Subject: UV-C disinfection robot for wards and corridors

Hello,

We build hygiene equipment for hospitals and sell it through dealers. They are asking for a self-driving robot that disinfects empty rooms with UV-C lamps at night. We expect to sell 200 a year, and parts and assembly should cost us no more than €6,000 each.

The light should be 254 nm, all round, from 0.45 to 1.05 m above the floor. With one lamp failed, at least 180 W of lamp power must remain. We allow 340 W for the whole robot and want two hours on a charge. It must use our existing dock: two sprung contacts, one above the other, 81 and 103 mm above the floor, 29.2 V and 10 A, with an infrared beacon at about 170 mm.

It works between beds, so it should turn on the spot within 700 mm, stand no taller than 1,650 mm and weigh under 55 kg. It drives at 0.5 m/s, crosses 8 mm door sills and climbs and holds on 1 in 12 ramps. If power fails it must stop within 150 mm. Our corridors have open stairwells.

If anybody comes near, the lamps must go out, even when a sensor or the computer has failed. Staff need a screen they can read standing, and a stop button.

People lean on things and kick them. 100 N at the top of the robot, or 150 N low down at the docking end, should do no lasting damage. It is wiped with disinfectant every day, and water will run down it.

Dealers do the upkeep. They should be able to change a lamp without dismantling the top of the robot, and reach the fuses easily.

Regards,
Product management

**Design reasoning**

**Light, and the height it needs**

The lamps come first. A common 40 W T5 germicidal tube is 843 mm long, enough for the lit band with its ends hidden. Five tubes would leave 160 W after one failure, which is short of 180 W. Six leave 200 W. They take 240 W, their ballasts about 25 W, and brakes, computer, panel and sensors about 50 W, so 340 W leaves a little for driving. The dock's 29.2 V suits eight lithium iron phosphate cells in series. With six 6 Ah cells abreast that is 25.6 V × 36 Ah = 922 Wh, or 2.71 hours at 340 W. Five abreast, 768 Wh, would fall short of two hours once the battery had lost about 12% of its capacity.

The tubes stand upright on a 244 mm circle. A central mast would be simple, but it would push six ballasts down into a base that battery and electronics already fill. I build a hollow column instead: six aluminium ribs, 30 × 8, with six bent reflectors screwed between them. The ballasts go inside and a fan draws air past them. For 100 N at the top, the moment at the column's foot is 100 × 1.17 m = 117 N m. That puts about 270 N on the worst rib, held by two M4 screws at each end.

The parts in the tubes' bays are metal, glass, ceramic or silicone. The lamp leads run under the lower plate, and the cap shades the plastic head. The tubes' feet still light the deck's plugs and their leads, which need a metal shield.

**A tall tower on a small footprint**

The base is 500 mm wide. Two driven wheels on its centre line let it turn on the spot. Two wheels and one castor would always touch the floor, but a tall tower tips easily over a triangle. Four castors give a rectangle, and then the drive wheels need springs. At the foot of a 1 in 12 ramp the castors touch 156 mm ahead of the wheels and 210 mm behind, so a rigid wheel would hang 156 × 210 / 366 / 12 = 7.5 mm clear. Each wheel therefore sits in a trailing arm that lets it drop 7.8 mm and rise 10 mm.

At 52 kg, the ramp takes 42 N, rolling about 10 N and accelerating at 0.5 m/s² 26 N. That is 78 N, or 2.7 N m at each 140 mm wheel. Geared motors in line with the wheels would have only 64 mm between tyre and battery tray. I take 5.5-inch hub motors, rated 3.5 N m with a 7 N m peak, on two 6003 bearings each.

The spring presses the arm's tail with 64 N. At the tyre that gives 64 × 172 / 110 = 100 N, plus about 30 N from the weight of motor and arm: 130 N. With the wheel fully dropped, about 98 N is left, and at a friction of 0.6 the pair still grips with 118 N.

The pivot is 32 mm high and 110 mm ahead of the tyre's contact, so forward thrust adds 0.29 of itself to the tyre's load. The pair can then push 189 N. With the weight centred over the wheels, the two front castors carry (510 − 260) × 210 / 366 = 143 N, and lifting them over a square 8 mm sill takes about 1.08 × 143 = 155 N. Springs of 49 N would leave a push of 155 N against 183 N. In reverse the same geometry unloads the tyres and leaves only 133 N.

Spring-applied brakes in the hubs give 2 × 3.2 / 0.07 = 91 N without current. From 0.5 m/s on the level, with 50 ms of delay, the robot stops in 25 + 71 = 96 mm. Down a 1 in 12 ramp only 91 − 42 = 49 N is left, and as it gains speed during the delay, it would need about 181 mm. The controller therefore keeps to 0.4 m/s down ramps, and slows before it comes to one on its map: 21 + 103 = 124 mm.

**Stairs, people and the dock**

Two floor sensors look out through the lidar's slot at the floor 214 mm ahead of the front castors' contact, which is more than the stopping distance. They cut the drives through gates on the control board, without software, though that can bridge the gates for two seconds to back off. So does the contact edge, which lies on 25 mm of foam. Two more floor sensors look down at the screen end, for backing. They have gates of their own, which stay live while the front pair's are bridged. The robot slows to 0.15 m/s when it sees anything within 0.6 m, and from there it stops in about 14 mm.

The lamps get a second switch in series with their relay. It is held on only by current that has passed both stop buttons and a contact in each of four radars. A person, a dead radar or a broken wire opens the loop. The radars sit in the head, above the column, and look out through its walls. A folded steel head would blind them and the radio, so the head is ABS. It leans back 20 degrees, with the screen's centre 1,423 mm up.

The copper charging bars sit at 81 and 103 mm on the docking end, above an ultrasonic ranger. Infrared receivers look through a dark window centred at 170 mm. An ideal diode keeps the battery off the bars. Two steel strips, 16 × 3.04, back the low tab. If one strip takes the whole 150 N kick at its lower end, 26 mm below the shell's edge, it sees 150 × 26 / 24.6 = 159 MPa. At the tab's edge, 15 mm lower, that becomes 250 MPa, over the 235 MPa of S235; strips 4.76 mm thick would see 102 MPa.

**What 200 a year and €6,000 allow**

A moulded base would need large tools. Steel sheet, laser cut, rolled or bent, welded and powder coated, needs only fixtures. The shell is 1.21 mm, the deck 2.28 and the floor plate 4.76. Arms and pivot blocks are milled aluminium, and the four posts are sawn profile. The exception is the head shell. I accept one simple two-part mould for it, with 1 degree of draft, and cut its cover from flat sheet to avoid a second. The three tilted radar seats are printed in nylon. Motors, castors, battery, driver, computer, sensors, lamps and ballasts are bought.

**Wiring, building and upkeep**

Base, column and cap are wired separately. Four round plugs on the deck and four on the top plate join them, and no two in a group are alike. Each motor cable leaves through the axle and rises in a free bow that takes up the arm's travel.

The floor plate is built up first with drives, castors, battery, posts and boards. The finished shell drops over it, then the deck goes on. The column is wired while open, closed with its reflectors and bolted to six standoffs. Collar, tubes, and cap with head follow.

To change a tube, slide it up until its pins clear the collar, which takes 47 mm; there is 58 mm under the cap's lid. Then swing its foot out and draw it down. The collar lifts off its magnets without tools, and the branch fuses are under a lid with two screws. Both deck openings have lids on sponge gaskets, and water drains through a 1 mm gap under the collar.

**Against the email**

- Lamp power: met, 200 W with one tube out. Lit band: met, 385 to 1,169 mm in view, and all round, as each of the six shines over about 155 degrees.
- 340 W: met on the level, 315 + 10 × 0.5 = 320 W before motor losses; missed up a ramp with the lamps lit, 315 + 52 × 0.5 = 341 W, so the controller must put them out there. Two hours: met by calculation, 2.71 hours with a new battery and 2.17 hours once it has lost a fifth of its capacity; to be confirmed on a full charge.
- Turning circle: about 604 mm over the bumper, but close to 700 mm with the ring against tipping, so still to be shown. Height: met, 1,500 mm.
- Mass: about 52 kg by estimate, 51 kg of pieces and 1 kg of cables and paint, to be weighed. The 2 kg that it needs against tipping makes it 54 kg, 1 kg under the limit.
- Speed: met, as 78 N × 0.5 m/s takes 39 W of the motors' 300 W; the controller holds it to 0.5 m/s, and to 0.4 m/s down ramps. Ramp: grip met by calculation, 118 N against 78 N with the wheels fully dropped. But a drop of 7.8 mm against 7.5 mm leaves too little for tyre wear; the rebound pads must be 6 mm thick, not 8, for about 9 mm.
- Sills: forwards, 189 N against 155 N on paper, or against 167 N at 54 kg, to be tested. Missed when backing from rest over a square 8 mm sill, with 133 N against 155 N. The controller has it turn round and take every sill forwards.
- Power failure: 96 mm on the level by calculation, or 99 mm at 54 kg, to be tested. Down a 1 in 12 ramp, at the 0.4 m/s that the controller keeps to there, 124 mm, or 21 + 111 = 132 mm at 54 kg, also to be tested.
- Stairs: covered by hardware going forwards, and backing at 0.1 m/s towards an edge that lies square to its way; to be tested. If it backs towards an edge at a slant, a castor can get there before the sensors, so it backs only on to its dock or the way it came.
- Lamps out for people: the loop opens when a radar dies or a wire breaks. If a radar's contact sticks closed, only the controller and the relay are left. The controller therefore bars the lamps if the loop stays closed while a radar reports someone. A radar that goes blind with its contact closed puts nothing out: missed, until a second sensor covers each side. Detection is to be tested. Missed for a small child close to the robot: the cap hides what lies more than about 40 degrees below the screen-side radar, so a 1 m tall child is seen there only from about 0.4 m. The beams at the sides end 55 degrees down, which hides the child as far out. Four more radars, behind plastic windows all round the base, must join the loop; their places, windows and view have to be worked out.
- Dock: contact heights, voltage, current (10 A on a 15 A fuse) and beacon height met; docking to be tested.
- 100 N at the top: missed when the robot stands free, since a steady push tips it first and a fall can break the tubes. The structure itself is to be tested; I estimate 125 MPa in the deck, too near the 140 MPa that DC01 is sure to bear, so its holes and windows must be worked out first. The 150 N kick: missed on paper at the tab's edge, 250 MPa against 235 MPa; the strips must be 4.76 mm thick, and then tested.
- Screen: met, with its centre 1,423 mm up. Stop button: met, with one on the cap's lid, 1,250 mm up, as staff would have to stoop to the one on the deck, 305 mm up. It shades the screen-side radar over 12 degrees, which is too narrow to hide a child.
- Wiping and water: to be tested, once the lamp holders' cups, which open upwards, have drains and the screen's gap a seal. Alcohol crazes acrylic and ABS, so the buyer must name the disinfectants before window and head are settled.
- Lamp change: met. Fuses: met. The five branch fuses are under their lid. Two small ones on the power board would need the tower off, and the ballasts' six a reflector out, so these eight are electronic and reset when the robot is switched off and on.
- €6,000: not costed, so not shown; parts and assembly must be priced before release. Sheet metal, a single mould and bought drives serve it.

Two weaknesses remain. A steady push at the top rocks the robot from about 26 N, and it tips below 53 N (510 N × 156 / 1,498), so staff must push it by the base or collar. It needs 2 kg more low down (530 N in all) in a fixed ring round the base, 15 mm up to clear the ramp and at least 100 × 1,498 / 530 + 350 / 6.7 = 335 mm out: the centre of gravity is about 350 mm up, and a sideways push leans the robot (15 + 9) / (335 − 175), or 1 in 6.7, before the sprung wheel on that side lets go of the floor. That leaves 15 mm inside the 700 mm turning circle for bumper and charging bars to come first; this fit, and brackets strong enough within the 2 kg, have to be worked out, and if the ring finds no room, the head must sit lower. And the battery comes out only after the tower, deck and electronics tray, as the shell has no hatch. Whether dealers can work that way is still to be asked of the buyer; if not, it needs one.

The model that follows has neither the ring, the four low radars nor the other changes named above, and all of them hold up its release.

design.py (build123d, millimetres) builds the pieces and their assembly, and ends with product, the parts list, where each made piece names the folder of its shop programs. Part 1 of 4:

FILE: design.py
"""Mobile UV-C disinfection robot: six lamps on a differential-drive base. The screen faces -y; it travels towards +y."""
import math

from build123d import *


# ---------------------------------------------------------------- sheet and holes
SKIN, MEDIUM, PLATE, FLOOR_T = 1.21, 2.28, 3.04, 4.76  # stock gauges
WELD_GAP = 0.1
CLEAR = {3: 3.4, 4: 4.5, 5: 5.5, 6: 6.6}  # clearance holes, ISO 273
CLINCH_HOLE = {4: 5.4, 5: 6.4, 6: 8.7}  # self-clinching nuts
WASHER = {4: (9, 4.3, 0.8), 5: (10, 5.3, 1), 6: (12, 6.4, 1.6)}  # ISO 7089
STANDOFF_D, STANDOFF_H = 4.2, 8  # self-clinching M3 standoff
BOARD_T = 1.6

# ---------------------------------------------------------------- base
BASE_R, SIDE_X, NOSE_Y = 270, 250, 260
NOSE_BLEND = 40
SIDE_BLEND, BLEND_LAND = 12, 2  # the tightest that the rolls give at the side creases
SHELL_Z, DECK_Z = 75, 305
RIM_Z, FLOOR_Z = DECK_Z - MEDIUM, SHELL_Z + FLOOR_T
TAB_W, TAB_Z, TAB_CORNER = 122, 36, 15
TAB_RELIEF = (15, 2)  # a step in the lower edge at each side of the tab
STIFFENER, STIFFENER_X = (16, 80), 51.5  # two strips behind the tab take a kick
NOTCH_W, NOTCH_H = 56, 1.5
SLOT_Y, SLOT_Z, SLOT_H = -6, 178, 50
SLOT_TIP_X, SLOT_TIP_Y, SLOT_LAND = 115, 100, 6  # the slot's back wall leaves the lidar 245 degrees
SLOT_TAB, SLOT_TAB_X, SLOT_TAB_PLAY = 20, 70, 0.4  # tabs of that wall locate the slot's floor and roof
WINDOW_W, WINDOW_H, WINDOW_Z = 79, 39, 170
PANE_HOLES, PANE_Z, PANE_SIZE = (94, 55), 167.5, (106, 67, 3)
JACK_Z, JACK_D, JACK_BEZEL = 234, 12, 14
BAR_W, BAR_H, BAR_PITCH, CONTACT_Z = 82, 12, 22, 92
BLOCK_W, BLOCK_H, BLOCK_T, BLOCK_GROOVE, BLOCK_WEB = 84, 39, 8, 5, 3
CONTACT_CUT, STUD_PITCH, BACKING_T = (70, 34), 50, 3
RANGER_W, RANGER_H, RANGER_Z, RANGER_EYES, RANGER_SCREWS, RANGER_SCREW_Z = 53, 22, 58, 22, 54, 42
STATUS_ANGLE, STATUS_Z = 27, 275
SIDE_SCREW, END_SCREW, STAY_AT = (240, 78), (80, 238), (132, 171)
SIDE_BAR, END_LUG = (20, 180), (48, 92, 228)
STAY_W, STAY_LEG = 30, 22
FOOT_ANGLE, FOOT_SCREW_R = 30, 256
RIM_HOLE, FOOT_HOLE = 8, 7  # 1 mm of play each way for the nuts of the welded shell
LUG_W, LUG_EDGE = 24, 9
BUTTON_X, BUTTON_Y, STOP_D, POWER_D = 105, -216, 19, 22
POST, POST_X, POST_YS = 20, 100, (-65, 55)  # each stands under a lamp's bay, where a driver reaches its screw
POST_LIP, POST_CORE, POST_TAP = 1.6, 4.2, 16  # 20 series profile, slot 6
FLOOR_GAP, FLOOR_NOTCH = 1.2, (124, 216)
FLOOR_WINDOWS = [(0, -75, 110, 130), (0, 120, 110, 60)]  # lightening and air
DECK_WINDOWS = dict(board=(0, -26, 160, 184, 20), fuse=(-22, -163, 88, 28, 5))  # over the boards' plugs, under the column, and over the fuses, under the collar: x, y, width, length, corner
LID_LANDS = dict(board=(14, 14, 34), fuse=(14, 7, 15))  # how far each lid and its gasket reach past the window in x and y, and their corner
LID_T, LID_SCREW_EDGE, LID_SCREW_PITCH = dict(board=SKIN, fuse=MEDIUM), 7, 72
GASKET_T, LID_STANDOFF, LID_THREAD = 5, 6, 3.2  # the lids seat on blind standoffs, which squeeze the sponge by a quarter and let nothing through the deck
LID_Z = RIM_Z + LID_STANDOFF
ISOLATOR, ISOLATOR_AT, ISOLATOR_D, ISOLATOR_PULL = (18, 36, 45), (-222, -82), 12, 5  # its knob is under the left edge of the base

# ---------------------------------------------------------------- sensors of the far end, which leads
FRONT_RANGER_Z = 130
EDGE_T, EDGE_H, EDGE_Z, EDGE_ANGLE, EDGE_LEAD_D = 8, 25, 90, 64, 9  # contact edge, over the base's whole width
BUMPER_D, BUMPER_BLEND, BUMPER_GAP = 25, 60, 10  # foam behind the edge, in two halves with the lead between them
BUMPER_TIP, BUMPER_RUN_OUT = 47, 57  # degrees from straight ahead at which the foam ends, and at which the edge meets the shell
DROP, DROP_FLANGE, DROP_HOLES, DROP_WINDOW = (36, 14, 10), 2, 28, (19, 15)  # floor sensors
DROP_AT, DROP_DIP, DROP_TOE = (200, 112), 45, 8  # two look out through the lidar's slot, at the floor 214 ahead of and 77 outside the front castors' tread
BRACKET_W, BRACKET_FOOT, BRACKET_LEAF, BRACKET_SEAT, BRACKET_SCREW, BEAM_HOLE = 40, 17, 30, 18, (12, -11), 20
REAR_DROP_R, REAR_DROP_ANGLE = 254, 63  # two look straight down at the screen end, for backing

# ---------------------------------------------------------------- castors
CASTOR_R, CASTOR_ANGLE, CASTOR_TRAIL = 243, 49, 27
CASTOR_D, CASTOR_TREAD, CASTOR_TWIN = 50, 18, 21
CASTOR_PLATE, CASTOR_HOLES = (46, 68, 2.5), (30, 54)
FORK_W, FORK_T, FORK_TOP, FORK_NOSE = 48, 2, 16, 34

# ---------------------------------------------------------------- drive
TRACK, WHEEL_D, WHEEL_W = 350, 140, 46  # 5.5 inch hub motor
DRUM_R, MAGNET_R, AIR_GAP, STACK, TEETH, POLES = 60, 49, 0.5, 22, 27, 30
TOOTH_W, MAGNET_T, COIL_R, COIL_W, COIL_L = 4.8, 2, 46, 10.4, 12  # each coil narrows inward with its slots
AXLE_D, AXLE_FLAT, AXLE_END, AXLE_BORE = 16, 6, 60, 8
BEARING = (17, 35, 10)  # 6003
BRAKE_R, BRAKE_L, BRAKE_DISC, BRAKE_AIR, BRAKE_CAP_T = 35.5, 18, 2.5, 0.2, 2
OUTLET_D, OUTLET_L, OUTLET_SPOUT, OUTLET_TURN = 12, 10, 14, 75  # the elbow on the axle's end
ARM_X, ARM_W, ARM_L, ARM_DROP, ARM_BOSS = 131, 28, 114, 22, 12
ARM_TILT = 30  # the pivot lies 32 high and 110 ahead of the tyre, so that thrust changes the tyre's load by only 0.29 of itself
ARM_COS, ARM_SIN = math.cos(math.radians(ARM_TILT)), math.sin(math.radians(ARM_TILT))
PIVOT_Y, PIVOT_Z = ARM_L * ARM_COS + ARM_DROP * ARM_SIN, WHEEL_D / 2 - ARM_L * ARM_SIN + ARM_DROP * ARM_COS
PIVOT_D, BUSH_D, BUSH_FLANGE = 10, 12, 1
ARM_TAIL, ARM_END, ARM_BELLY, ARM_RADIUS, ARM_FLANKS = 172, 190, 48, 7, (6, 14)
SEAT_D, SEAT_DEPTH, TAIL_HOLE = 25, 2, 15
CLAMP_T, CLAMP_PITCH, CLAMP_GAP, CLAMP_TAP = 6.35, 32, 0.5, 16
FORK_GAP, PIVOT_L, PIVOT_EAR, PIVOT_BLOCK_L, PIVOT_WEB = 30.2, 40, 14, 30, 16
PIVOT_HOLES, PIVOT_TAP = (42, 20), 9
PIVOT_SHY = 0.4  # the screw seats on its shoulder, so that its head never pinches the fork
SPRING_D, SPRING_WIRE, SPRING_COILS, SPRING_L, SPRING_FREE = 24, 2, 9, 60, 98  # 64 N as fitted and 130 N at the tyre: grip for sills and for the brakes, with about half of the weight left on the castors
GUIDE_D, GUIDE_M, GUIDE_FOOT, GUIDE_TOP, GUIDE_LEAD, GUIDE_RUN_OUT = 10, 6, 12, 39, 0.6, 2
GUIDE_DROP, TOMMY_D, TOMMY_BELOW = 21, 4, 10  # the post's shoulder under the arm's tail; the hole for the bar that tightens it
WEDGE, WEDGE_HOLES, WEDGE_TAPS, WEDGE_RELIEF = 30, 19, {6: 13.5, 5: 10.5}, 3  # square bar under the post; its relief takes the run-out of the post's thread
SPRING_CAP_D, SPRING_CAP_T, SPRING_SPIGOT, SPRING_CAP_LEAD = 26, 4, 19.5, 0.5
BUMP_D, BUMP_BORE, BUMP_L, PAD_D, PAD_T = 18, 9.7, 39, 26, 8  # the wheel rises 10 and drops 7.8, as the foot of a 1 in 12 ramp needs
GUIDE_Y = PIVOT_Y - ARM_TAIL * ARM_COS - GUIDE_DROP * ARM_SIN
WEDGE_H = PIVOT_Z + ARM_TAIL * ARM_SIN - GUIDE_DROP * ARM_COS - FLOOR_Z
SEAT_H = GUIDE_DROP + ARM_BOSS - SEAT_DEPTH
GUIDE_L = SEAT_H + SPRING_L - SPRING_CAP_T
WHEEL_CUTS = [(TRACK / 2, 0, WHEEL_W + 10, WHEEL_D + 16), (TRACK / 2 + 35, 0, 28, 92), (ARM_X + 5, 22, ARM_W + 18, 112), (ARM_X - 25, -4, 34, 44)]  # for tyre, brake, arm and cable: x, y, width, length

# ---------------------------------------------------------------- battery and electronics
BATTERY, BATTERY_Y = (170, 230, 135), -75
BATTERY_PORTS, BATTERY_PORT_Z = dict(power=-78, gauge=-102), 105  # on its left side
TRAY_RIM, TRAY_PLAY, TRAY_HOLES, TRAY_WINDOW = 25, 1.5, (140, 180), (100, 120)
MAT_T, STRAP_PAD_T, STRAP_GAP = 4, 6, 4  # the strap squeezes its foam by a third
STRAP_Y, STRAP_W, STRAP_X, STRAP_FOOT, STRAP_HOLES = -100, 40, 90, 22, (206, 22)
BATTERY_Z = FLOOR_Z + SKIN + MAT_T
STRAP_Z = BATTERY_Z + BATTERY[2] + STRAP_GAP
SHELF_Z, SHELF_X, SHELF_YS, SHELF_WING, SHELF_TAB, SHELF_SCREW = 232, 88, (-200, 87), (91, 112), 26, 17
SHELF_NOTCH = (150, 15)  # the cables rise here
POWER_BOARD, POWER_Y = (160, 120), -135
CONTROL_BOARD, CONTROL_Y = (150, 90), -10
LAMP_BOARD, LAMP_BOARD_Z = (138, 90), 740
DOCK_BOARD, DOCK_GAP = (104, 65), 10
BOARD_EDGE = 5  # screw holes from the boards' edges
BOARD_Z = SHELF_Z + STANDOFF_H
POWER_SOCKETS = dict(battery=(-45, -51), dock=(-60, 45), lamps=(-22, 45), drives=(16, 45), brakes=(33, 45), button=(46, -6), charger=(67, -6), stop=(64, 12), converter=(46, 27), link=(57, 45))
FUSE_Y, FUSE_XS = -31, dict(dock=-60, logic=-41, lamps=-22, charger=-3, drives=16)  # in a row under the deck's small window
CONTROL_SOCKETS = dict(link=(46, -36), dock=(-50, -36), ranger=(-27, -36), battery=(-56, 36), drives=(-40, 36), computer=(-22, 36), front=(-6, 36), edge=(8, 36), drop=(28, 36), rear=(-6, -36), status=(55, 36), tower=(25, 18))
LAMP_SOCKETS = dict(supply=(-22, 10), link=(22, 12), fan=(54, 22), radar=(-12, 34), stop=(-50, 22))
LAMP_OUTLET_Y, DOCK_SOCKET = -30, (25, 20)
DRIVER, DRIVER_Y, DRIVER_HOLES = (150, 97, 31), 120, (140, 76)
DRIVER_SOCKETS = dict(supply=(16, -38), brakes=(-12, -38), bus=(-40, -38), left=(-48, 30), right=(48, 30))
CONVERTER, CONVERTER_AT, CONVERTER_HOLES = (74, 58, 22), (55, 208), 62
CONVERTER_SOCKETS = dict(supply=(-14, -14), computer=(0, -14), panel=(14, -14))
SPEAKER_AT, SPEAKER_CUT, SPEAKER_HOLES = (-50, 208), 48, 42
COMPUTER, COMPUTER_Y, COMPUTER_HOLES = (150, 100, 40), 175, (162, 70)
COMPUTER_PORTS = dict(audio=-60, serial=-36, lidar=0, panel=30, supply=58)
COMPUTER_Z = SLOT_Z + SLOT_H + STANDOFF_H
LIDAR_D, LIDAR_H, LIDAR_Y, LIDAR_HOLES, LIDAR_LEAD, LIDAR_WAY = 76, 41, 175, 40, 12, 15
SOCKET_H = 8  # how far plug sockets stand out of the bought units
CLIP_T, CLIP_W, CLIP_REACH = 1.2, 10, 8  # nylon P-clips
MOTOR_CABLE, MOTOR_CLIP_Z = 7, 160

# ---------------------------------------------------------------- tower
COLLAR_R, COLLAR_BORE_R, COLLAR_Z, COLLAR_GAP = 200, 151, 385, 1
COLLAR_SCREW_R, COLLAR_LUG_W, COLLAR_PEG, COLLAR_MAGNET = 186, 42, 8, (10, 3)  # each lug drops over a screw's head and holds to the deck by a magnet
CAP_R, CAP_Z, CAP_TOP = 150, 1169, 1250
CAP_STOP = (27, -101)  # the second stop button, on the cap's lid in front of the screen
TOWER_TURN, LAMPS, LAMP_R = 15, 6, 122
LAMP_D, LAMP_L, LAMP_END_D, LAMP_END_L, LAMP_PINS = 15, 843, 18.6, 20, (6.3, 7.9)  # T5 tube, four-pin base 4P-SE
RIB_R, RIB_W, BACK_R, MIRROR_EDGE = 147, 30, 88, 146
RIB_T, RIB_EDGE, RIB_PITCH, RIB_TAPS = 8, 1, 16, {4: 12, 3: 9}  # flat bar 30 x 8; the threads' depths in its ends and its edges
SEAM_ZS = (405, 775, 1145)  # ribs and reflectors are screwed together into one stiff tube
RIB_SCREW_R = RIB_R - RIB_T / 2
RELIEF = 4
TOWER_PLATE_R, SPACER_L, TOP_PLATE_Z = 148, 20, 1172
LOWER_PLATE_Z = DECK_Z + SPACER_L
COLUMN_Z = LOWER_PLATE_Z + PLATE
COLUMN_H, COLUMN_TOP = TOP_PLATE_Z - COLUMN_Z, TOP_PLATE_Z + PLATE
TOWER_BOLT_R, EAR, SPACER_STUD = 162, (174, 36, 8), 10  # six ears of the lower plate, outside the ribs: reach, width, corner
BOLT_R, BOLT_TURN, VENT_D, ACCESS_D = 133, 18, 14, 12  # cap screws, vents, and the driver's holes in the lid
KEY_TURN = 4  # one bolt of the tower and one screw of the cap stand off the pattern, so that each goes on one way only
HOLDER_D, HOLDER_H, HOLDER_SPIGOT, HOLDER_HOLES, HOLDER_CUP, HOLDER_PILOT = 32, 18, 15.6, 24, 8, 2
MIRROR_PLAY = 2  # a reflector slides out under the cap's band, and its notch over the lamp holder, with this much to spare
MIRROR_LIFT = 8  # the fan's air enters under a reflector's lower edge, which passes over the plugs on the deck
LEAD_R, TRUNK_LOW, TRUNK_HIGH, FAN_LEAD = 58, 24, 46, (14, 56)  # cable ways in the tower
PLUGS = dict(lamp=(20, 6), link=(16, 4.5), supply=(12, 4), data=(12, 5), radar=(12, 4), stop=(12, 3.5))  # circular connectors: thread and cable
PLUG_THREAD, PLUG_BACK, PLUG_NUT, PLUG_RING, PLUG_ELBOW, PLUG_SPOUT = 15, 14, 3, 7, 10, 22
DECK_PLUG_R, DECK_PLUGS = 178, dict(lamp=(328, -1), link=(2, 1), supply=(182, 1), data=(148, -1))  # under the collar: angle, and the way round that the lead goes
CAP_PLUG_X = 52
CAP_PLUGS = dict(supply=(CAP_PLUG_X, -34, 0), radar=(CAP_PLUG_X, 0, 0), data=(CAP_PLUG_X, 34, 0), stop=(20, -54, 180))  # on the top plate: x, y, and the angle at which the lead leaves
BIG_GROMMET, LAMP_GROMMET, LEAD_GROMMET = (30, 24, 36), (24, 18.6, 29), (20, 16, 25)  # hole, bore, flange; the leads pass with their plugs on
GROMMET_HEAD, GROMMET_LIP, LAMP_LEAD_IN = 2, 0.7, 1.5
LID_PLUG = (15.5, 1.5, 9.5)  # head, its height, depth
CARRIER_W, CARRIER_LIP, CARRIER_FOOT, CARRIER_SCREW = 148, 15, (25, 56), (15, 18)
BALLAST, BALLAST_PITCH, BALLAST_HOLES, BALLAST_Z = (40, 150, 28), 46, 180, 510
BALLAST_LEAD, CROSSING_Z = (8, 17), 645
PANEL_CABLES, PANEL_CLIP_ZS = ((4, -24), (5, 24)), (900, 1020)  # supply and data: diameter, and place on the carrier
FAN, FAN_T, FAN_BORE, FAN_HOLES, FAN_X = 60, 25, 57, 50, -37

# ---------------------------------------------------------------- head
HEAD_W, HEAD_H, HEAD_D, HEAD_CORNER, HEAD_EDGE = 255, 165, 54, 30, 2.5
HEAD_TILT, HEAD_Y, HEAD_Z = 20, 2.8, 1423
HEAD_DRAFT = 1  # for the mould
NECK_W, NECK_D = 90, 45  # flat oval tube
GLASS_W, GLASS_H, GLASS_CORNER = 180, 110, 3
NECK_WALL, NECK_BORE, NECK_HOLES = 1.5, 25, (56, 18)
NECK_CLAMP_W, NECK_CLAMP_FRONT = 130, 20
TIE_X, TIE_H, TIE_SCREWS, TIE_SCREW_H = 19, 23, (30, 54), 15.5  # the clamp's two tabs, to which the cover is screwed
PANEL_HOLES, PANEL_EAR, PANEL_DEPTH = (194, 80), 9.5, 30
PANEL_BAY, PANEL_PORT_DEPTH, PANEL_PORTS = (45, 14), 22, dict(camera=-30, supply=-8, data=8)  # the sockets look down into a step in the panel's back
CAMERA, CAMERA_Y, CAMERA_GLASS, CAMERA_HOLES = (90, 20, 14), 38, (64, 14), 80  # in the cover; it looks ahead, and down by the head's tilt
WALL, COVER_PLAY, BOSS_D, INSERT_D, PILLAR_L = 3, 0.3, 8, 4, 40
RADAR, RADAR_AIR, RADAR_PORT, RADAR_SOCKET = (36, 18, 11), 6, 10, (11, 6)  # its rim keeps the patches half a wave or more from the wall
END_PLUG_GRIP = 0.06  # the end plug is wider than its socket by this
RADAR_DIP = HEAD_TILT  # all four stand level and look down by this, as the one that lies flat on the cover does
RADAR_SIDE, RADAR_FRONT, RADAR_BACK = (119.5, 0, -28), (-87, -70, -15), (55, -35, WALL - HEAD_D)  # the front one is under the screen, which would shade it from above
CRADLE_WALL, CRADLE_PLAY, CRADLE_DEPTH = 1.6, 0.2, 6  # the pocket of a radar's seat
CRADLE_FOOT_W, CRADLE_PITCH, CRADLE_BORE = 9, 30, 6.5
SIDE_FOOT, FRONT_FOOT = (111, 10, 10), (*RADAR_FRONT[:2], 24)  # where a seat stands on the cover
AERIAL_X = 50

UP, DOWN = (Align.CENTER, Align.CENTER, Align.MIN), (Align.CENTER, Align.CENTER, Align.MAX)
FLIP = Rot(180, 0, 0)
TOWER = Rot(0, 0, TOWER_TURN)
HEAD = Pos(0, HEAD_Y, HEAD_Z) * Rot(90 - HEAD_TILT, 0, 0)
LAMP_ANGLES = [360 / LAMPS * k for k in range(LAMPS)]
RIB_ANGLES = [a + 180 / LAMPS for a in LAMP_ANGLES]


# ================================================================ patterns and outlines
def polar(r, angle):
    return r * math.cos(math.radians(angle)), r * math.sin(math.radians(angle))


def grid(dx, dy, x=0, y=0):
    return [(x + i * dx / 2, y + j * dy / 2) for j in (-1, 1) for i in (-1, 1)]


def board_holes(size, x=0, y=0):
    return grid(size[0] - 2 * BOARD_EDGE, size[1] - 2 * BOARD_EDGE, x, y)


def quarters(angle):
    """An angle from the x axis, mirrored into the four quadrants."""
    return [180 + angle, -angle, 180 - angle, angle]


def holes(points, d):
    """Round holes in the sketch that is being built."""
    with Locations(*points):
        Circle(d / 2, mode=Mode.SUBTRACT)


CASTOR_PLATES = [Rot(0, 0, a) * Pos(CASTOR_R, 0) for a in quarters(CASTOR_ANGLE)]
CASTORS = [polar(CASTOR_R, a) for a in quarters(CASTOR_ANGLE)]
CASTOR_SCREWS = [tuple((plate * Pos(x, y)).position)[:2] for plate in CASTOR_PLATES for x, y in grid(*CASTOR_HOLES)]
PIVOT_OFFSET = (FORK_GAP / 2 + PIVOT_EAR - (PIVOT_L - FORK_GAP / 2)) / 2
PIVOT_SCREWS = [p for s in (-1, 1) for p in grid(*PIVOT_HOLES, s * (ARM_X - PIVOT_OFFSET / 2), PIVOT_Y)]
WEDGE_SCREWS = [(s * ARM_X + k * WEDGE_HOLES / 2, GUIDE_Y) for s in (-1, 1) for k in (-1, 1)]
REAR_DROPS = [Rot(0, 0, a) * Pos(REAR_DROP_R, 0) * Rot(0, 0, 90) for a in quarters(REAR_DROP_ANGLE)[:2]]
BRACKETS = [Pos(s * DROP_AT[0], DROP_AT[1]) * Rot(0, 0, -s * DROP_TOE) for s in (-1, 1)]
BRACKET_FACE = Rot(90 - DROP_DIP, 0, 0) * Pos(0, BRACKET_SEAT, MEDIUM)
BRACKET_TAPS = [BRACKET_FACE * Pos(s * DROP_HOLES / 2, 0) for s in (-1, 1)]
BRACKET_HOLES = [(s * BRACKET_SCREW[0], BRACKET_SCREW[1]) for s in (-1, 1)]
BRACKET_SCREWS = [tuple((place * Pos(*at)).position)[:2] for place in BRACKETS for at in BRACKET_HOLES]
BEAM_Y = BRACKET_FACE.position.Y + (BRACKET_FACE.position.Z + STANDOFF_H) / math.tan(math.radians(DROP_DIP))
ROOF_STANDOFFS = grid(*COMPUTER_HOLES, 0, COMPUTER_Y) + BRACKET_SCREWS
DROP_SCREWS = [tuple((place * Pos(s * DROP_HOLES / 2, 0)).position)[:2] for place in REAR_DROPS for s in (-1, 1)]
POSTS = [(s * POST_X, y) for y in POST_YS for s in (-1, 1)]
FEET = [polar(FOOT_SCREW_R, a) for a in quarters(FOOT_ANGLE)]
RIM_SCREWS = [p for x, y in (SIDE_SCREW, END_SCREW, STAY_AT) for p in grid(2 * x, 2 * y) if (x, y) != STAY_AT or p[1] > 0]
COLLAR_ANGLES = [TOWER_TURN + a for a in RIB_ANGLES[1::2]]
COLLAR_PEGS, COLLAR_MAGNETS = ([tuple((Rot(0, 0, a) * Pos(COLLAR_SCREW_R, s * COLLAR_LUG_W / 4)).position)[:2] for a in COLLAR_ANGLES] for s in (-1, 1))
TOWER_BOLTS = [a + KEY_TURN * (k == 4) for k, a in enumerate(RIB_ANGLES)]
VENTS = [a - BOLT_TURN for a in LAMP_ANGLES]
CAP_BOLTS = [a + BOLT_TURN - KEY_TURN * (k == 2) for k, a in enumerate(LAMP_ANGLES[::2])]
RIB_SCREWS = [tuple((Rot(0, 0, a) * Pos(RIB_SCREW_R, s * RIB_PITCH / 2)).position)[:2] for a in RIB_ANGLES for s in (-1, 1)]
HOLDER_SCREWS = [tuple((Rot(0, 0, a) * Pos(LAMP_R, s * HOLDER_HOLES / 2)).position)[:2] for a in LAMP_ANGLES for s in (-1, 1)]
CARRIER_SCREWS = {end: [(end * CARRIER_SCREW[0], s * CARRIER_SCREW[1]) for s in (-1, 1)] for end in (-1, 1)}
BALLAST_YS = [-BALLAST_PITCH, 0, BALLAST_PITCH]
BALLAST_SCREWS = [(y, BALLAST_Z + s * BALLAST_HOLES / 2) for y in BALLAST_YS for s in (-1, 1)]
LAMP_OUTLETS = sorted(y + s * BALLAST_LEAD[0] for y in BALLAST_YS for s in (-1, 1))
CLIP_SCREWS = [(y + d / 2 + CLIP_REACH, z) for d, y in PANEL_CABLES for z in PANEL_CLIP_ZS]
STUDS = grid(STUD_PITCH, BAR_PITCH)
CONVERTER_SCREWS = [(CONVERTER_AT[0] + s * CONVERTER_HOLES / 2, CONVERTER_AT[1]) for s in (-1, 1)]
SHELF_STANDOFFS = board_holes(POWER_BOARD, 0, POWER_Y) + board_holes(CONTROL_BOARD, 0, CONTROL_Y)


def lid_holes(name):
    """One at each end of the small lid, two along each side of the large one."""
    across, along = (size + 2 * LID_SCREW_EDGE for size in DECK_WINDOWS[name][2:4])
    return [(s * across / 2, 0) for s in (-1, 1)] if name == "fuse" else grid(across, LID_SCREW_PITCH) + grid(LID_SCREW_PITCH, along)


LID_SCREWS = [(x + u, y + v) for name, (x, y, *_) in DECK_WINDOWS.items() for u, v in lid_holes(name)]


def blend_angle(flat, radius):
    """How far the wall turns between a flat and the round, leaving a short land between the two curves."""
    turn = math.acos(flat / BASE_R)
    for _ in range(30):
        turn = math.acos((flat - (BLEND_LAND + radius * math.tan(turn / 2)) * math.sin(turn)) / BASE_R)
    return math.degrees(turn)


def base_outline(inset=0):
    """The base from above: a circle with four flats."""
    side, nose = blend_angle(SIDE_X, SIDE_BLEND), blend_angle(NOSE_Y, NOSE_BLEND)
    a, b = Vector(polar(BASE_R - inset, side)), Vector(polar(BASE_R - inset, 90 - nose))
    a1, b1 = a + Vector(polar(BLEND_LAND, side - 90)), b + Vector(polar(BLEND_LAND, 180 - nose))
    with BuildSketch(mode=Mode.PRIVATE) as outline:
        with BuildLine():
            first = CenterArc(a1 - Vector(polar(SIDE_BLEND - inset, side)), SIDE_BLEND - inset, 0, side)
            Line(a1, a)
            CenterArc((0, 0), BASE_R - inset, side, 90 - nose - side)
            Line(b, b1)
            last = CenterArc(b1 - Vector(polar(NOSE_BLEND - inset, 90 - nose)), NOSE_BLEND - inset, 90 - nose, nose)
            Polyline(last @ 1, (0, NOSE_Y - inset), (0, 0), (SIDE_X - inset, 0), first @ 0)
        make_face()
        mirror(about=Plane.YZ)
        mirror(about=Plane.XZ)
    return outline.sketch


def sector(angle, r):
    """Keeps, of the sketch that is being built, what lies within an angle of straight ahead and inside the tangents to radius r there."""
    Polygon((0, 0), polar(r, 90 - angle), (0, r / math.cos(math.radians(angle))), polar(r, 90 + angle), align=None, mode=Mode.INTERSECT)


def bumper_outline(more=0):
    """The base with its bumper's foam from above: the far end stands further ahead, and runs out into the shell at the corners."""
    with BuildSketch(mode=Mode.PRIVATE) as outline:
        add(base_outline(-more).moved(Pos(0, BUMPER_D)))
        sector(BUMPER_RUN_OUT, BASE_R + more)
        fillet(outline.vertices().group_by(Axis.Y)[2], BUMPER_BLEND + more)
        add(base_outline(-more))
    return outline.sketch


def beside(points, distance):
    """The polyline that runs at a distance to the left of the given one."""
    points = [Vector(p) for p in points]
    lefts = [Vector(0, 0, 1).cross((b - a).normalized()) for a, b in zip(points, points[1:])]
    return [p + (m + n) * (distance / (1 + m.dot(n))) for p, m, n in zip(points, [lefts[0], *lefts], [*lefts, lefts[-1]])]


def folded(points, t):
    """Section of a folded strip: one face follows the points, the metal lies to their left, the inside radius is one thickness."""
    near, far = [Vector(p) for p in points], beside(points, t)
    with BuildSketch(mode=Mode.PRIVATE) as section:
        Polygon(*[(p.X, p.Y) for p in near + far[::-1]], align=None)
        for k in range(1, len(near) - 1):
            turns_left = (near[k] - near[k - 1]).cross(near[k + 1] - near[k]).Z > 0
            for corner, outside in ((near[k], turns_left), (far[k], not turns_left)):
                fillet(section.vertices().sort_by_distance(corner)[0], 2 * t if outside else t)
    return section.sketch


def slot_wall_line():
    x = SIDE_X - SKIN - WELD_GAP
    return [(x, SLOT_Y), (SLOT_TIP_X, SLOT_TIP_Y), (-SLOT_TIP_X, SLOT_TIP_Y), (-x, SLOT_Y)]


def slot_outline():
    left, right = beside(slot_wall_line(), SLOT_LAND)[2:0:-1]
    slope = (SLOT_TIP_Y - SLOT_Y) / (slot_wall_line()[0][0] - SLOT_TIP_X)
    low = right.Y - (BASE_R - right.X) * slope
    with BuildSketch(mode=Mode.PRIVATE) as outline:
        add(base_outline(SKIN + WELD_GAP))
        Polygon((-BASE_R, low), (left.X, left.Y), (right.X, right.Y), (BASE_R, low), (BASE_R, BASE_R), (-BASE_R, BASE_R), align=None, mode=Mode.INTERSECT)
        with Locations(*[(s * SLOT_TAB_X, SLOT_TIP_Y - SKIN / 2) for s in (-1, 1)]):
            Rectangle(SLOT_TAB + SLOT_TAB_PLAY, SKIN + SLOT_TAB_PLAY, mode=Mode.SUBTRACT)
    return outline.sketch


def lug(wall_r, screw_r, width, *bores):
    """A lug that is welded inside a round wall, whose axis is the origin. bores: place across it, and diameter."""
    with BuildPart(mode=Mode.PRIVATE) as part:
        with BuildSketch() as plan:
            with Locations((screw_r - LUG_EDGE, 0)):
                Rectangle(wall_r, width, align=(Align.MIN, Align.CENTER))
            Circle(wall_r - SKIN - WELD_GAP, mode=Mode.INTERSECT)
            fillet(plan.vertices().group_by(Axis.X)[0], 5)
            for across, d in bores:
                holes([(screw_r, across)], d)
        extrude(amount=PLATE)
    return part.part


def ring(outer_r, inner_r, height):
    with BuildPart(mode=Mode.PRIVATE) as part:
        with BuildSketch():
            Circle(outer_r)
            Circle(inner_r, mode=Mode.SUBTRACT)
        extrude(amount=height)
    return part.part


def turned(*outline):
    """A round part from its outline in (radius, z)."""
    with BuildPart(mode=Mode.PRIVATE) as part:
        with BuildSketch(Plane.XZ):
            with BuildLine():
                Polyline(*outline, close=True)
            make_face()
        revolve(axis=Axis.Z)
    return part.part


def bare_board(size):
    with BuildPart(mode=Mode.PRIVATE) as part:
        with BuildSketch():
            Rectangle(*size)
            holes(board_holes(size), 3.2)
        extrude(amount=BOARD_T)
    return part.part


# ================================================================ base: made pieces
def make_floor_plate():
    with BuildPart() as part:
        with BuildSketch() as plan:
            add(base_outline(SKIN + FLOOR_GAP))
            with Locations((0, -NOSE_Y)):
                RectangleRounded(FLOOR_NOTCH[0], 2 * (NOSE_Y - FLOOR_NOTCH[1]), 5, mode=Mode.SUBTRACT)  # contacts and ranger pass here
            with BuildSketch(mode=Mode.SUBTRACT) as wheels:
                for x, y, w, h in WHEEL_CUTS:
                    with Locations((x, y)):
                        Rectangle(w, h)
                fillet(wheels.vertices(), 3)
                mirror(about=Plane.YZ)
            for x, y, w, h in FLOOR_WINDOWS:
                with Locations((x, y)):
                    RectangleRounded(w, h, 10, mode=Mode.SUBTRACT)
            holes([SPEAKER_AT], SPEAKER_CUT)
            holes(CASTOR_SCREWS + PIVOT_SCREWS + WEDGE_SCREWS + POSTS, CLEAR[5])
            holes(FEET, FOOT_HOLE)
            with Locations(*REAR_DROPS):
                RectangleRounded(*DROP_WINDOW, 1, mode=Mode.SUBTRACT)
            holes([ISOLATOR_AT], ISOLATOR_D + 0.3)
            for thread, points in FLOOR_TAPS.items():
                holes(points, thread)
        extrude(amount=FLOOR_T)
    return part.part


FLOOR_TAPS = {3: grid(SPEAKER_HOLES, SPEAKER_HOLES, *SPEAKER_AT) + DROP_SCREWS, 4: grid(*DRIVER_HOLES, 0, DRIVER_Y) + CONVERTER_SCREWS,
              5: grid(*TRAY_HOLES, 0, BATTERY_Y) + grid(*STRAP_HOLES, 0, STRAP_Y)}


def make_shell():
    nose = Plane.XZ.offset(NOSE_Y)
    with BuildPart() as part:
        with BuildSketch(Plane.XY.offset(SHELL_Z)):
            add(base_outline())
            add(base_outline(SKIN), mode=Mode.SUBTRACT)
        extrude(amount=RIM_Z - SHELL_Z)
        with BuildSketch(nose) as tab:
            with Locations((0, (TAB_Z + SHELL_Z) / 2)):
                Rectangle(TAB_W, SHELL_Z - TAB_Z)
            chamfer(tab.vertices().group_by(Axis.Y)[0], TAB_CORNER)
        extrude(amount=-SKIN)
        with BuildSketch(nose):
            with Locations((0, RIM_Z)):
                Rectangle(NOTCH_W, 2 * NOTCH_H)
            with Locations((0, JACK_Z)):
                Circle(JACK_D / 2 + 0.1)
            with Locations((0, WINDOW_Z)):
                Rectangle(WINDOW_W, WINDOW_H)
            with Locations((0, CONTACT_Z)):
                RectangleRounded(*CONTACT_CUT, 3)
            with Locations((0, RANGER_Z)):
                SlotOverall(RANGER_W + 0.4, RANGER_H + 0.4)
            with Locations(*grid(*PANE_HOLES, 0, PANE_Z), *[(s * RANGER_SCREWS / 2, RANGER_SCREW_Z) for s in (-1, 1)]):
                Circle(CLEAR[3] / 2)
        extrude(amount=-SKIN, mode=Mode.SUBTRACT)
        with BuildSketch(Plane.XY.offset(SHELL_Z)):
            reach = TAB_W / 2 + TAB_RELIEF[0]
            Polygon((0, 0), (-reach, -NOSE_Y), (reach, -NOSE_Y), align=None)
            Rectangle(TAB_W, 2 * BASE_R, mode=Mode.SUBTRACT)
        extrude(amount=TAB_RELIEF[1], mode=Mode.SUBTRACT)
        with BuildSketch(Plane.XZ.offset(-NOSE_Y)):
            with Locations((0, FRONT_RANGER_Z)):
                SlotOverall(RANGER_W + 0.4, RANGER_H + 0.4)
            with Locations(*[(s * RANGER_SCREWS / 2, FRONT_RANGER_Z + RANGER_SCREW_Z - RANGER_Z) for s in (-1, 1)]):
                Circle(CLEAR[3] / 2)
            with Locations((0, EDGE_Z)):
                Circle(EDGE_LEAD_D / 2)
        extrude(amount=SKIN, mode=Mode.SUBTRACT)
        with Locations((0, SLOT_Y, SLOT_Z)):  # the lidar looks out here
            Box(2 * BASE_R, 2 * BASE_R, SLOT_H, align=(Align.CENTER, Align.MIN, Align.MIN), mode=Mode.SUBTRACT)
        with Locations(STATUS):
            Cylinder(4.1, 4 * SKIN, mode=Mode.SUBTRACT)
    return part.part


STATUS = Rot(0, 0, STATUS_ANGLE) * Pos(BASE_R, 0, STATUS_Z) * Rot(0, 90, 0)


def make_slot_floor():
    with BuildPart() as part:
        with BuildSketch():
            add(slot_outline())
            holes(grid(LIDAR_HOLES, LIDAR_HOLES, 0, LIDAR_Y), CLEAR[3])
        extrude(amount=SKIN)
    return part.part


def make_slot_roof():
    with BuildPart() as part:
        with BuildSketch():
            add(slot_outline())
            holes(ROOF_STANDOFFS, STANDOFF_D)
            holes([(place * Pos(0, BEAM_Y)).position for place in BRACKETS], BEAM_HOLE)  # the floor sensors look out here
        extrude(amount=SKIN)
    return part.part


def make_slot_wall():
    with BuildPart() as part:
        with BuildSketch():
            add(folded(slot_wall_line(), SKIN))
        extrude(amount=SLOT_H)
        with BuildSketch(Plane.XZ.offset(-SLOT_TIP_Y)):
            with Locations(*[(s * SLOT_TAB_X, SLOT_H / 2) for s in (-1, 1)]):
                Rectangle(SLOT_TAB, SLOT_H + 2 * SKIN)
        extrude(amount=SKIN)
        with BuildSketch(Plane.XZ.offset(-SLOT_TIP_Y)):
            with Locations((0, LIDAR_WAY)):
                Circle(LEAD_GROMMET[0] / 2)
        extrude(amount=SKIN, mode=Mode.SUBTRACT)
    return part.part


def make_side_bar():
    with BuildPart() as part:
        with BuildSketch() as plan:
            with Locations((SIDE_X - SKIN - WELD_GAP, 0)):
                Rectangle(*SIDE_BAR, align=(Align.MAX, Align.CENTER))
            fillet(plan.vertices().group_by(Axis.X)[0], 5)
            holes([(SIDE_SCREW[0], s * SIDE_SCREW[1]) for s in (-1, 1)], CLINCH_HOLE[6])
        extrude(amount=PLATE)
    return part.part


def make_end_lug():
    start, end, inner = END_LUG
    with BuildPart() as part:
        with BuildSketch() as plan:
            with Locations((start, inner)):
                Rectangle(end - start, BASE_R - inner, align=Align.MIN)
            add(base_outline(SKIN + WELD_GAP), mode=Mode.INTERSECT)
            fillet(plan.vertices().group_by(Axis.Y)[0], 5)
            holes([END_SCREW], CLINCH_HOLE[6])
        extrude(amount=PLATE)
    return part.part


def make_foot_lug():
    return lug(BASE_R, FOOT_SCREW_R, LUG_W, (0, CLINCH_HOLE[5]))


def make_tab_stiffener():
    with BuildPart() as part:
        with BuildSketch():
            RectangleRounded(*STIFFENER, 2)
        extrude(amount=PLATE)
    return part.part


STAY_H = RIM_Z - (SLOT_Z + SLOT_H + SKIN)


def make_deck_stay():
    web, tip = STAY_LEG * 0.6, -STAY_LEG * 0.4
    with BuildPart() as part:
        with BuildSketch(Plane.XZ):
            add(folded([(tip, 0), (web, 0), (web, STAY_H), (tip, STAY_H)], SKIN))
        extrude(amount=STAY_W / 2, both=True)
        with Locations((0, 0, STAY_H)):
            Hole(CLINCH_HOLE[6] / 2, 2 * SKIN)
    return part.part


def make_deck():
    with BuildPart() as part:
        with BuildSketch():
            add(base_outline())
            holes(RIM_SCREWS, RIM_HOLE)
            holes(POSTS, CLEAR[5])
            holes([polar(TOWER_BOLT_R, TOWER_TURN + a) for a in TOWER_BOLTS], CLINCH_HOLE[6])
            holes(COLLAR_PEGS, CLINCH_HOLE[4])
            holes(LID_SCREWS, STANDOFF_D)
            for x, y, w, h, corner in DECK_WINDOWS.values():
                with Locations((x, y)):
                    RectangleRounded(w, h, corner, mode=Mode.SUBTRACT)
            for name, (angle, _) in DECK_PLUGS.items():
                holes([polar(DECK_PLUG_R, angle)], PLUGS[name][0] + 0.3)
            holes([(BUTTON_X, BUTTON_Y)], STOP_D + 0.2)
            holes([(-BUTTON_X, BUTTON_Y)], POWER_D + 0.2)
        extrude(amount=MEDIUM)
    return part.part


def lid_outline(name, hole):
    (_, _, w, h, _), (across, along, corner) = DECK_WINDOWS[name], LID_LANDS[name]
    with BuildSketch(mode=Mode.PRIVATE) as outline:
        RectangleRounded(w + 2 * across, h + 2 * along, corner)
        holes(lid_holes(name), hole)
    return outline.sketch


def lid(name):
    with BuildPart(mode=Mode.PRIVATE) as part:
        extrude(lid_outline(name, CLEAR[3]), amount=LID_T[name])
    return part.part


def gasket(name):
    with BuildPart(mode=Mode.PRIVATE) as part:
        with BuildSketch():
            add(lid_outline(name, CLEAR[4]))
            RectangleRounded(*DECK_WINDOWS[name][2:], mode=Mode.SUBTRACT)
        extrude(amount=GASKET_T)
    return part.part


def make_board_lid():
    return lid("board")


def make_board_gasket():
    return gasket("board")


def make_fuse_lid():
    return lid("fuse")


def make_fuse_gasket():
    return gasket("fuse")


def make_sensor_bracket():
    with BuildPart() as part:
        with BuildSketch(Plane.YZ):
            add(folded([(-BRACKET_FOOT, 0), (0, 0), polar(BRACKET_LEAF, 90 - DROP_DIP)], MEDIUM))
        extrude(amount=BRACKET_W / 2, both=True)
        with BuildSketch(Plane(BRACKET_FACE)):
            RectangleRounded(*DROP_WINDOW, 1)
        extrude(amount=-MEDIUM, mode=Mode.SUBTRACT)
        with Locations(*BRACKET_TAPS):
            Hole(1.5, MEDIUM)  # M3
        with Locations(*BRACKET_HOLES):
            Hole(CLEAR[3] / 2)
    return part.part


def make_bumper_foam():
    """The right half; turned over, it is the left."""
    with BuildPart() as part:
        with BuildSketch():
            add(bumper_outline())
            sector(BUMPER_TIP, 2 * BASE_R)
            add(base_outline(), mode=Mode.SUBTRACT)
            split(bisect_by=Plane.YZ.offset(BUMPER_GAP / 2))
        extrude(amount=EDGE_H / 2, both=True)
    return part.part


POST_L = RIM_Z - FLOOR_Z


def post_outline():
    """20 x 20 profile with a 6 mm groove in each face."""
    half, under = POST / 2, POST / 2 - POST_LIP
    groove = [(half, 3.1), (under, 3.1), (under, 5.5), (6.6, 5.5), (4, 2.9)]
    side = [(half, -half + 1), *[(x, -y) for x, y in groove], *groove[::-1], (half, half - 1)]
    return [(x * c - y * s, x * s + y * c) for c, s in ((1, 0), (0, 1), (-1, 0), (0, -1)) for x, y in side]


def make_post():
    with BuildPart() as part:
        with BuildSketch():
            Polygon(*post_outline(), align=None)
            Circle(POST_CORE / 2, mode=Mode.SUBTRACT)
        extrude(amount=POST_L)
        with Locations((0, 0, POST_TAP / 2), (0, 0, POST_L - POST_TAP / 2)):
            Cylinder(2.5, POST_TAP, mode=Mode.SUBTRACT)  # M5
    return part.part


def make_window_pane():
    with BuildPart() as part:
        with BuildSketch():
            RectangleRounded(*PANE_SIZE[:2], 3)
            holes(grid(*PANE_HOLES), CLEAR[3])
        extrude(amount=PANE_SIZE[2])
    return part.part


SPIGOT_H, SPIGOT_PLAY, STUD_HOLE = 1, 0.4, 5.8


def make_contact_block():
    with BuildPart() as part:
        with BuildSketch():
            RectangleRounded(BLOCK_W, BLOCK_H, 2)
        extrude(amount=BLOCK_T)
        with BuildSketch():
            RectangleRounded(CONTACT_CUT[0] - SPIGOT_PLAY, CONTACT_CUT[1] - SPIGOT_PLAY, 3)
        extrude(amount=-SPIGOT_H)
        with Locations((0, 0, BLOCK_WEB)):
            Box(BLOCK_W, BLOCK_GROOVE, BLOCK_T, align=UP, mode=Mode.SUBTRACT)
        with Locations(*[(x, y, BLOCK_T) for x, y in STUDS]):
            Hole(STUD_HOLE / 2)
    return part.part


def make_contact_bar():
    with BuildPart() as part:
        with BuildSketch():
            RectangleRounded(BAR_W, BAR_H, 1.5)
        extrude(amount=MEDIUM)
    return part.part


def make_contact_backing():
    with BuildPart() as part:
        with BuildSketch():
            RectangleRounded(BLOCK_W, BLOCK_H + 2, 2)
            holes(STUDS, CLEAR[4])
        extrude(amount=BACKING_T)
    return part.part

# ================================================================ suspension: made pieces
BELLY_Z = -ARM_DROP - AXLE_FLAT + CLAMP_GAP


def arm_profile():
    """The swing arm from the side, about its pivot."""
    rear, front = -ARM_L - ARM_BELLY / 2, -ARM_L + ARM_BELLY / 2
    roots = (rear - ARM_FLANKS[0], 0), (front + ARM_FLANKS[1], -ARM_BOSS)
    with BuildSketch(mode=Mode.PRIVATE) as profile:
        with BuildLine():
            Polyline((0, ARM_BOSS), (-ARM_END, ARM_BOSS), (-ARM_END, 0), roots[0], (rear, BELLY_Z), (front, BELLY_Z), roots[1], (0, -ARM_BOSS))
            CenterArc((0, 0), ARM_BOSS, -90, 180)
        make_face()
        for corner in roots:
            fillet(profile.vertices().sort_by_distance(corner)[0], ARM_RADIUS)
        fillet(profile.vertices().group_by(Axis.X)[0], 2)
        with Locations((-ARM_L, -ARM_DROP - AXLE_D / 2)):
            SlotCenterToCenter(AXLE_D, AXLE_D, rotation=90, mode=Mode.SUBTRACT)  # the motor's axle lies here
    return profile.sketch


def make_swing_arm():
    with BuildPart() as part:
        with BuildSketch(Plane.YZ):
            add(arm_profile())
            Circle(BUSH_D / 2, mode=Mode.SUBTRACT)
        extrude(amount=ARM_W / 2, both=True)
        chamfer([e for e in part.edges().filter_by(GeomType.CIRCLE) if abs(e.radius - BUSH_D / 2) < 0.01], 0.4)
        with Locations((0, -ARM_TAIL, ARM_BOSS)):
            CounterBoreHole(TAIL_HOLE / 2, SEAT_D / 2, SEAT_DEPTH)
        with Locations(*[(0, -ARM_L + s * CLAMP_PITCH / 2, BELLY_Z) for s in (-1, 1)]):
            Cylinder(3, CLAMP_TAP, align=UP, mode=Mode.SUBTRACT)  # M6
            Cylinder(2.5, CLAMP_TAP + 3, align=UP, mode=Mode.SUBTRACT)
    return part.part


PIVOT_IN, PIVOT_OUT, PIVOT_BASE = -FORK_GAP / 2 - PIVOT_EAR, PIVOT_L - PIVOT_SHY - FORK_GAP / 2, PIVOT_Z - SHELL_Z


def make_pivot_block():
    with BuildPart() as part:
        with BuildSketch(Plane.XY.offset(PIVOT_BASE)):
            with Locations(((PIVOT_IN + PIVOT_OUT) / 2, 0)):
                RectangleRounded(PIVOT_OUT - PIVOT_IN, PIVOT_BLOCK_L, 2)
        extrude(amount=ARM_BOSS - PIVOT_BASE)
        with Locations((0, 0, PIVOT_BASE + PIVOT_WEB)):
            Box(FORK_GAP, PIVOT_BLOCK_L, PIVOT_L, align=UP, mode=Mode.SUBTRACT)
        with Locations(Plane.YZ):
            Cylinder(PIVOT_D / 2, PIVOT_OUT, align=UP, mode=Mode.SUBTRACT)
            Cylinder(4, -PIVOT_IN, align=DOWN, mode=Mode.SUBTRACT)  # M8
        with Locations(*[(x, y, PIVOT_BASE) for x, y in grid(*PIVOT_HOLES, -PIVOT_OFFSET / 2)]):
            Cylinder(2.5, PIVOT_TAP, align=UP, mode=Mode.SUBTRACT)  # M5
            Cylinder(2.1, PIVOT_TAP + 2.5, align=UP, mode=Mode.SUBTRACT)
    return part.part


def make_axle_clamp():
    with BuildPart() as part:
        with BuildSketch():
            RectangleRounded(ARM_W, ARM_BELLY + 4, 4)
            holes([(0, s * CLAMP_PITCH / 2) for s in (-1, 1)], CLEAR[6])
        extrude(amount=CLAMP_T)
    return part.part


WEDGE_TOP = Pos(0, 0, WEDGE_H) * Rot(-ARM_TILT, 0, 0)
WEDGE_BORES = {6: [WEDGE_TOP], 5: [Pos(s * WEDGE_HOLES / 2, 0) * FLIP for s in (-1, 1)]}


def make_guide_wedge():
    """It stands the guide post square to the arm's tail."""
    with BuildPart() as part:
        Box(WEDGE, WEDGE, WEDGE_H + WEDGE, align=UP)
        split(bisect_by=Plane(WEDGE_TOP), keep=Keep.BOTTOM)
        for thread, core, run_out in ((6, 5, 3), (5, 4.2, 2.4)):  # M6, M5
            with Locations(*WEDGE_BORES[thread]):
                Hole(thread / 2, WEDGE_TAPS[thread])
                Hole(core / 2, WEDGE_TAPS[thread] + run_out)
        with Locations(WEDGE_TOP):
            Hole(CLEAR[6] / 2, WEDGE_RELIEF)
    return part.part


def make_guide_post():
    r, m, lead = GUIDE_D / 2, GUIDE_M / 2, GUIDE_LEAD
    top = GUIDE_L + GUIDE_TOP
    with BuildPart() as part:
        add(turned((0, -GUIDE_FOOT), (m - lead, -GUIDE_FOOT), (m, lead - GUIDE_FOOT), (m, 0), (r, 0), (r, GUIDE_L), (m, GUIDE_L), (m, top - lead), (m - lead, top), (0, top)))
        with Locations(Plane.YZ.shift_origin((0, 0, GUIDE_L - TOMMY_BELOW))):
            Cylinder(TOMMY_D / 2, 2 * GUIDE_D, mode=Mode.SUBTRACT)
    return part.part


def make_spring_cap():
    bore, spigot, rim = CLEAR[6] / 2, SPRING_SPIGOT / 2, SPRING_CAP_D / 2
    return turned((bore, 0), (spigot - SPRING_CAP_LEAD, 0), (spigot, SPRING_CAP_LEAD), (spigot, SPRING_CAP_T), (rim, SPRING_CAP_T), (rim, 2 * SPRING_CAP_T), (bore, 2 * SPRING_CAP_T))


def make_spring():
    return ring(SPRING_D / 2, SPRING_D / 2 - SPRING_WIRE, SPRING_L)


def make_bump_stop():
    return ring(BUMP_D / 2, BUMP_BORE / 2, BUMP_L)


def make_rebound_pad():
    return ring(PAD_D / 2, GUIDE_D / 2 + 0.25, PAD_T)


# ================================================================ battery and electronics: made pieces
TRAY_X, TRAY_Y = BATTERY[0] / 2 + TRAY_PLAY + SKIN, BATTERY[1] / 2 + TRAY_PLAY + SKIN


def make_battery_tray():
    with BuildPart() as part:
        for plane, half, other in ((Plane.XZ, TRAY_X, TRAY_Y), (Plane.YZ, TRAY_Y, TRAY_X)):
            with BuildSketch(plane):
                add(folded([(-half, TRAY_RIM), (-half, 0), (half, 0), (half, TRAY_RIM)], SKIN))
            extrude(amount=other - RELIEF, both=True)
        with BuildSketch():
            RectangleRounded(*TRAY_WINDOW, 10)
            with Locations(*grid(*TRAY_HOLES)):
                Circle(CLEAR[5] / 2)
        extrude(amount=SKIN, mode=Mode.SUBTRACT)
    return part.part


def make_battery_mat():
    with BuildPart() as part:
        with BuildSketch():
            RectangleRounded(BATTERY[0] - 4, BATTERY[1] - 4, 5)
            holes(grid(*TRAY_HOLES), 12)
        extrude(amount=MAT_T)
    return part.part


def make_battery_strap():
    toe, high = STRAP_X + STRAP_FOOT, STRAP_Z - FLOOR_Z
    with BuildPart() as part:
        with BuildSketch(Plane.XZ):
            add(folded([(-toe, 0), (-STRAP_X, 0), (-STRAP_X, high), (STRAP_X, high), (STRAP_X, 0), (toe, 0)], MEDIUM))
        extrude(amount=STRAP_W / 2, both=True)
        with Locations(*grid(*STRAP_HOLES)):
            Hole(CLEAR[5] / 2, 2 * MEDIUM)
    return part.part


def make_strap_pad():
    with BuildPart() as part:
        with BuildSketch():
            RectangleRounded(BATTERY[0] - 10, STRAP_W - 4, 3)
        extrude(amount=STRAP_PAD_T)
    return part.part


SHELF_TABS = [(POST_YS[0] - POST / 2, -1), (POST_YS[1] + POST / 2, 1)]  # each tab's face, and the way its metal lies from there


def make_electronics_tray():
    inner, outer = SHELF_WING
    with BuildPart() as part:
        with BuildSketch() as plan:
            with Locations((0, sum(SHELF_YS) / 2)):
                Rectangle(2 * SHELF_X, SHELF_YS[1] - SHELF_YS[0])
            for y, way in SHELF_TABS:
                with Locations((0, y + way * 15)):
                    Rectangle(2 * outer, 14)
            fillet(plan.vertices().group_by(Axis.Y)[0], 5)
            with Locations((0, SHELF_YS[1])):
                RectangleRounded(SHELF_NOTCH[0], 2 * SHELF_NOTCH[1], 3, mode=Mode.SUBTRACT)
            holes(SHELF_STANDOFFS, STANDOFF_D)
        extrude(amount=MEDIUM)
        for y, way in SHELF_TABS:
            with BuildSketch(Plane.YZ.offset(inner), Plane.YZ.offset(-outer)):
                add(folded([(y, SHELF_TAB), (y, 0), (y + way * 10, 0)][::way], MEDIUM))
            extrude(amount=outer - inner)
        with BuildSketch(Plane.XZ):
            with Locations(*[(s * POST_X, SHELF_SCREW) for s in (-1, 1)]):
                Circle(CLEAR[5] / 2)
        extrude(amount=-SHELF_YS[0], both=True, mode=Mode.SUBTRACT)
    return part.part


def make_power_board():
    return bare_board(POWER_BOARD)


def make_control_board():
    return bare_board(CONTROL_BOARD)


def make_lamp_board():
    return bare_board(LAMP_BOARD)


def make_dock_board():
    return bare_board(DOCK_BOARD)


# ================================================================ tower: made pieces
def make_collar_band():
    return ring(COLLAR_R, COLLAR_R - SKIN, COLLAR_Z - SKIN - DECK_Z - COLLAR_GAP)


def make_collar_ring():
    return ring(COLLAR_R, COLLAR_BORE_R, SKIN)


def make_collar_lug():
    return lug(COLLAR_R, COLLAR_SCREW_R, COLLAR_LUG_W, (-COLLAR_LUG_W / 4, COLLAR_PEG), (COLLAR_LUG_W / 4, COLLAR_MAGNET[0] + 0.3))


def make_cap_band():
    return ring(CAP_R, CAP_R - SKIN, CAP_TOP - PLATE - CAP_Z)


def make_cap_lid():
    with BuildPart() as part:
        with BuildSketch():
            Circle(CAP_R)
            holes([(0, 0)], NECK_BORE + 4)
            holes(grid(*NECK_HOLES), CLEAR[5])
            holes([polar(BOLT_R, TOWER_TURN + a) for a in CAP_BOLTS], ACCESS_D)
            holes([CAP_STOP], STOP_D + 0.2)
        extrude(amount=PLATE)
    return part.part


def make_cap_lug():
    return lug(CAP_R, BOLT_R, LUG_W, (0, CLEAR[4]))


def make_lower_plate():
    with BuildPart() as part:
        with BuildSketch() as plan:
            Circle(TOWER_PLATE_R)
            with Locations(*[Rot(0, 0, a) for a in TOWER_BOLTS]):
                Rectangle(*EAR[:2], align=(Align.MIN, Align.CENTER))
            fillet(plan.vertices(), EAR[2])
            holes(RIB_SCREWS + CARRIER_SCREWS[-1], CLEAR[4])
            holes([polar(TOWER_BOLT_R, a) for a in TOWER_BOLTS], CLEAR[6])
            holes([polar(LAMP_R, a) for a in LAMP_ANGLES], HOLDER_SPIGOT + 0.4)
            holes(HOLDER_SCREWS, CLEAR[3])
            holes([polar(LEAD_R, a) for a in LAMP_ANGLES], LEAD_GROMMET[0])
            holes([(TRUNK_LOW, 0)], BIG_GROMMET[0])
        extrude(amount=PLATE)
    return part.part


def make_top_plate():
    with BuildPart() as part:
        with BuildSketch():
            Circle(TOWER_PLATE_R)
            holes(RIB_SCREWS + CARRIER_SCREWS[1], CLEAR[4])
            holes([polar(BOLT_R, a) for a in CAP_BOLTS], CLINCH_HOLE[4])
            holes([polar(BOLT_R, a) for a in VENTS], VENT_D)  # air leaves here
            holes([polar(LAMP_R, a) for a in LAMP_ANGLES], LAMP_GROMMET[0])
            holes([FAN_LEAD], LEAD_GROMMET[0])
            for name, (x, y, _) in CAP_PLUGS.items():
                holes([(x, y)], PLUGS[name][0] + 0.3)
            holes([(FAN_X, 0)], FAN_BORE - 2)
            holes(grid(FAN_HOLES, FAN_HOLES, FAN_X), CLEAR[4])
        extrude(amount=PLATE)
    return part.part


def seam(side, z):
    """On a reflector's wing, where it is screwed to the rib: z points into the lamp's bay."""
    return Rot(0, 0, side * 180 / LAMPS) * Pos(RIB_SCREW_R, -side * (RIB_W / 2 + SKIN), z) * Rot(90 * side, 0, 0)


def make_reflector():
    half, off = math.radians(180 / LAMPS), RIB_W / 2 + SKIN
    corner = BACK_R * math.tan(half) - off / math.cos(half)
    x, y = MIRROR_EDGE * math.cos(half) + off * math.sin(half), MIRROR_EDGE * math.sin(half) - off * math.cos(half)
    with BuildPart() as part:
        with BuildSketch(Plane.XY.offset(MIRROR_LIFT)):
            add(folded([(x, -y), (BACK_R, -corner), (BACK_R, corner), (x, y)], SKIN))
        extrude(amount=CAP_Z - MIRROR_PLAY - COLUMN_Z - MIRROR_LIFT)
        with BuildSketch(Plane.YZ.offset(BACK_R)):  # it passes over the lamp holder
            RectangleRounded(HOLDER_D + 2 * MIRROR_PLAY, 2 * (HOLDER_H + HOLDER_CUP + MIRROR_PLAY), 5)
        extrude(amount=-SKIN, mode=Mode.SUBTRACT)
        with Locations(*[seam(side, z - COLUMN_Z) for side in (-1, 1) for z in SEAM_ZS]):
            Hole(CLEAR[3] / 2, 2 * SKIN)
    return part.part


RIB_HOLES = {4: [Pos(0, s * RIB_PITCH / 2, z) * turn for z, turn in ((0, FLIP), (COLUMN_H, Rot())) for s in (-1, 1)],
             3: [Pos(0, s * RIB_W / 2, z - COLUMN_Z) * Rot(-90 * s, 0, 0) for z in SEAM_ZS for s in (-1, 1)]}
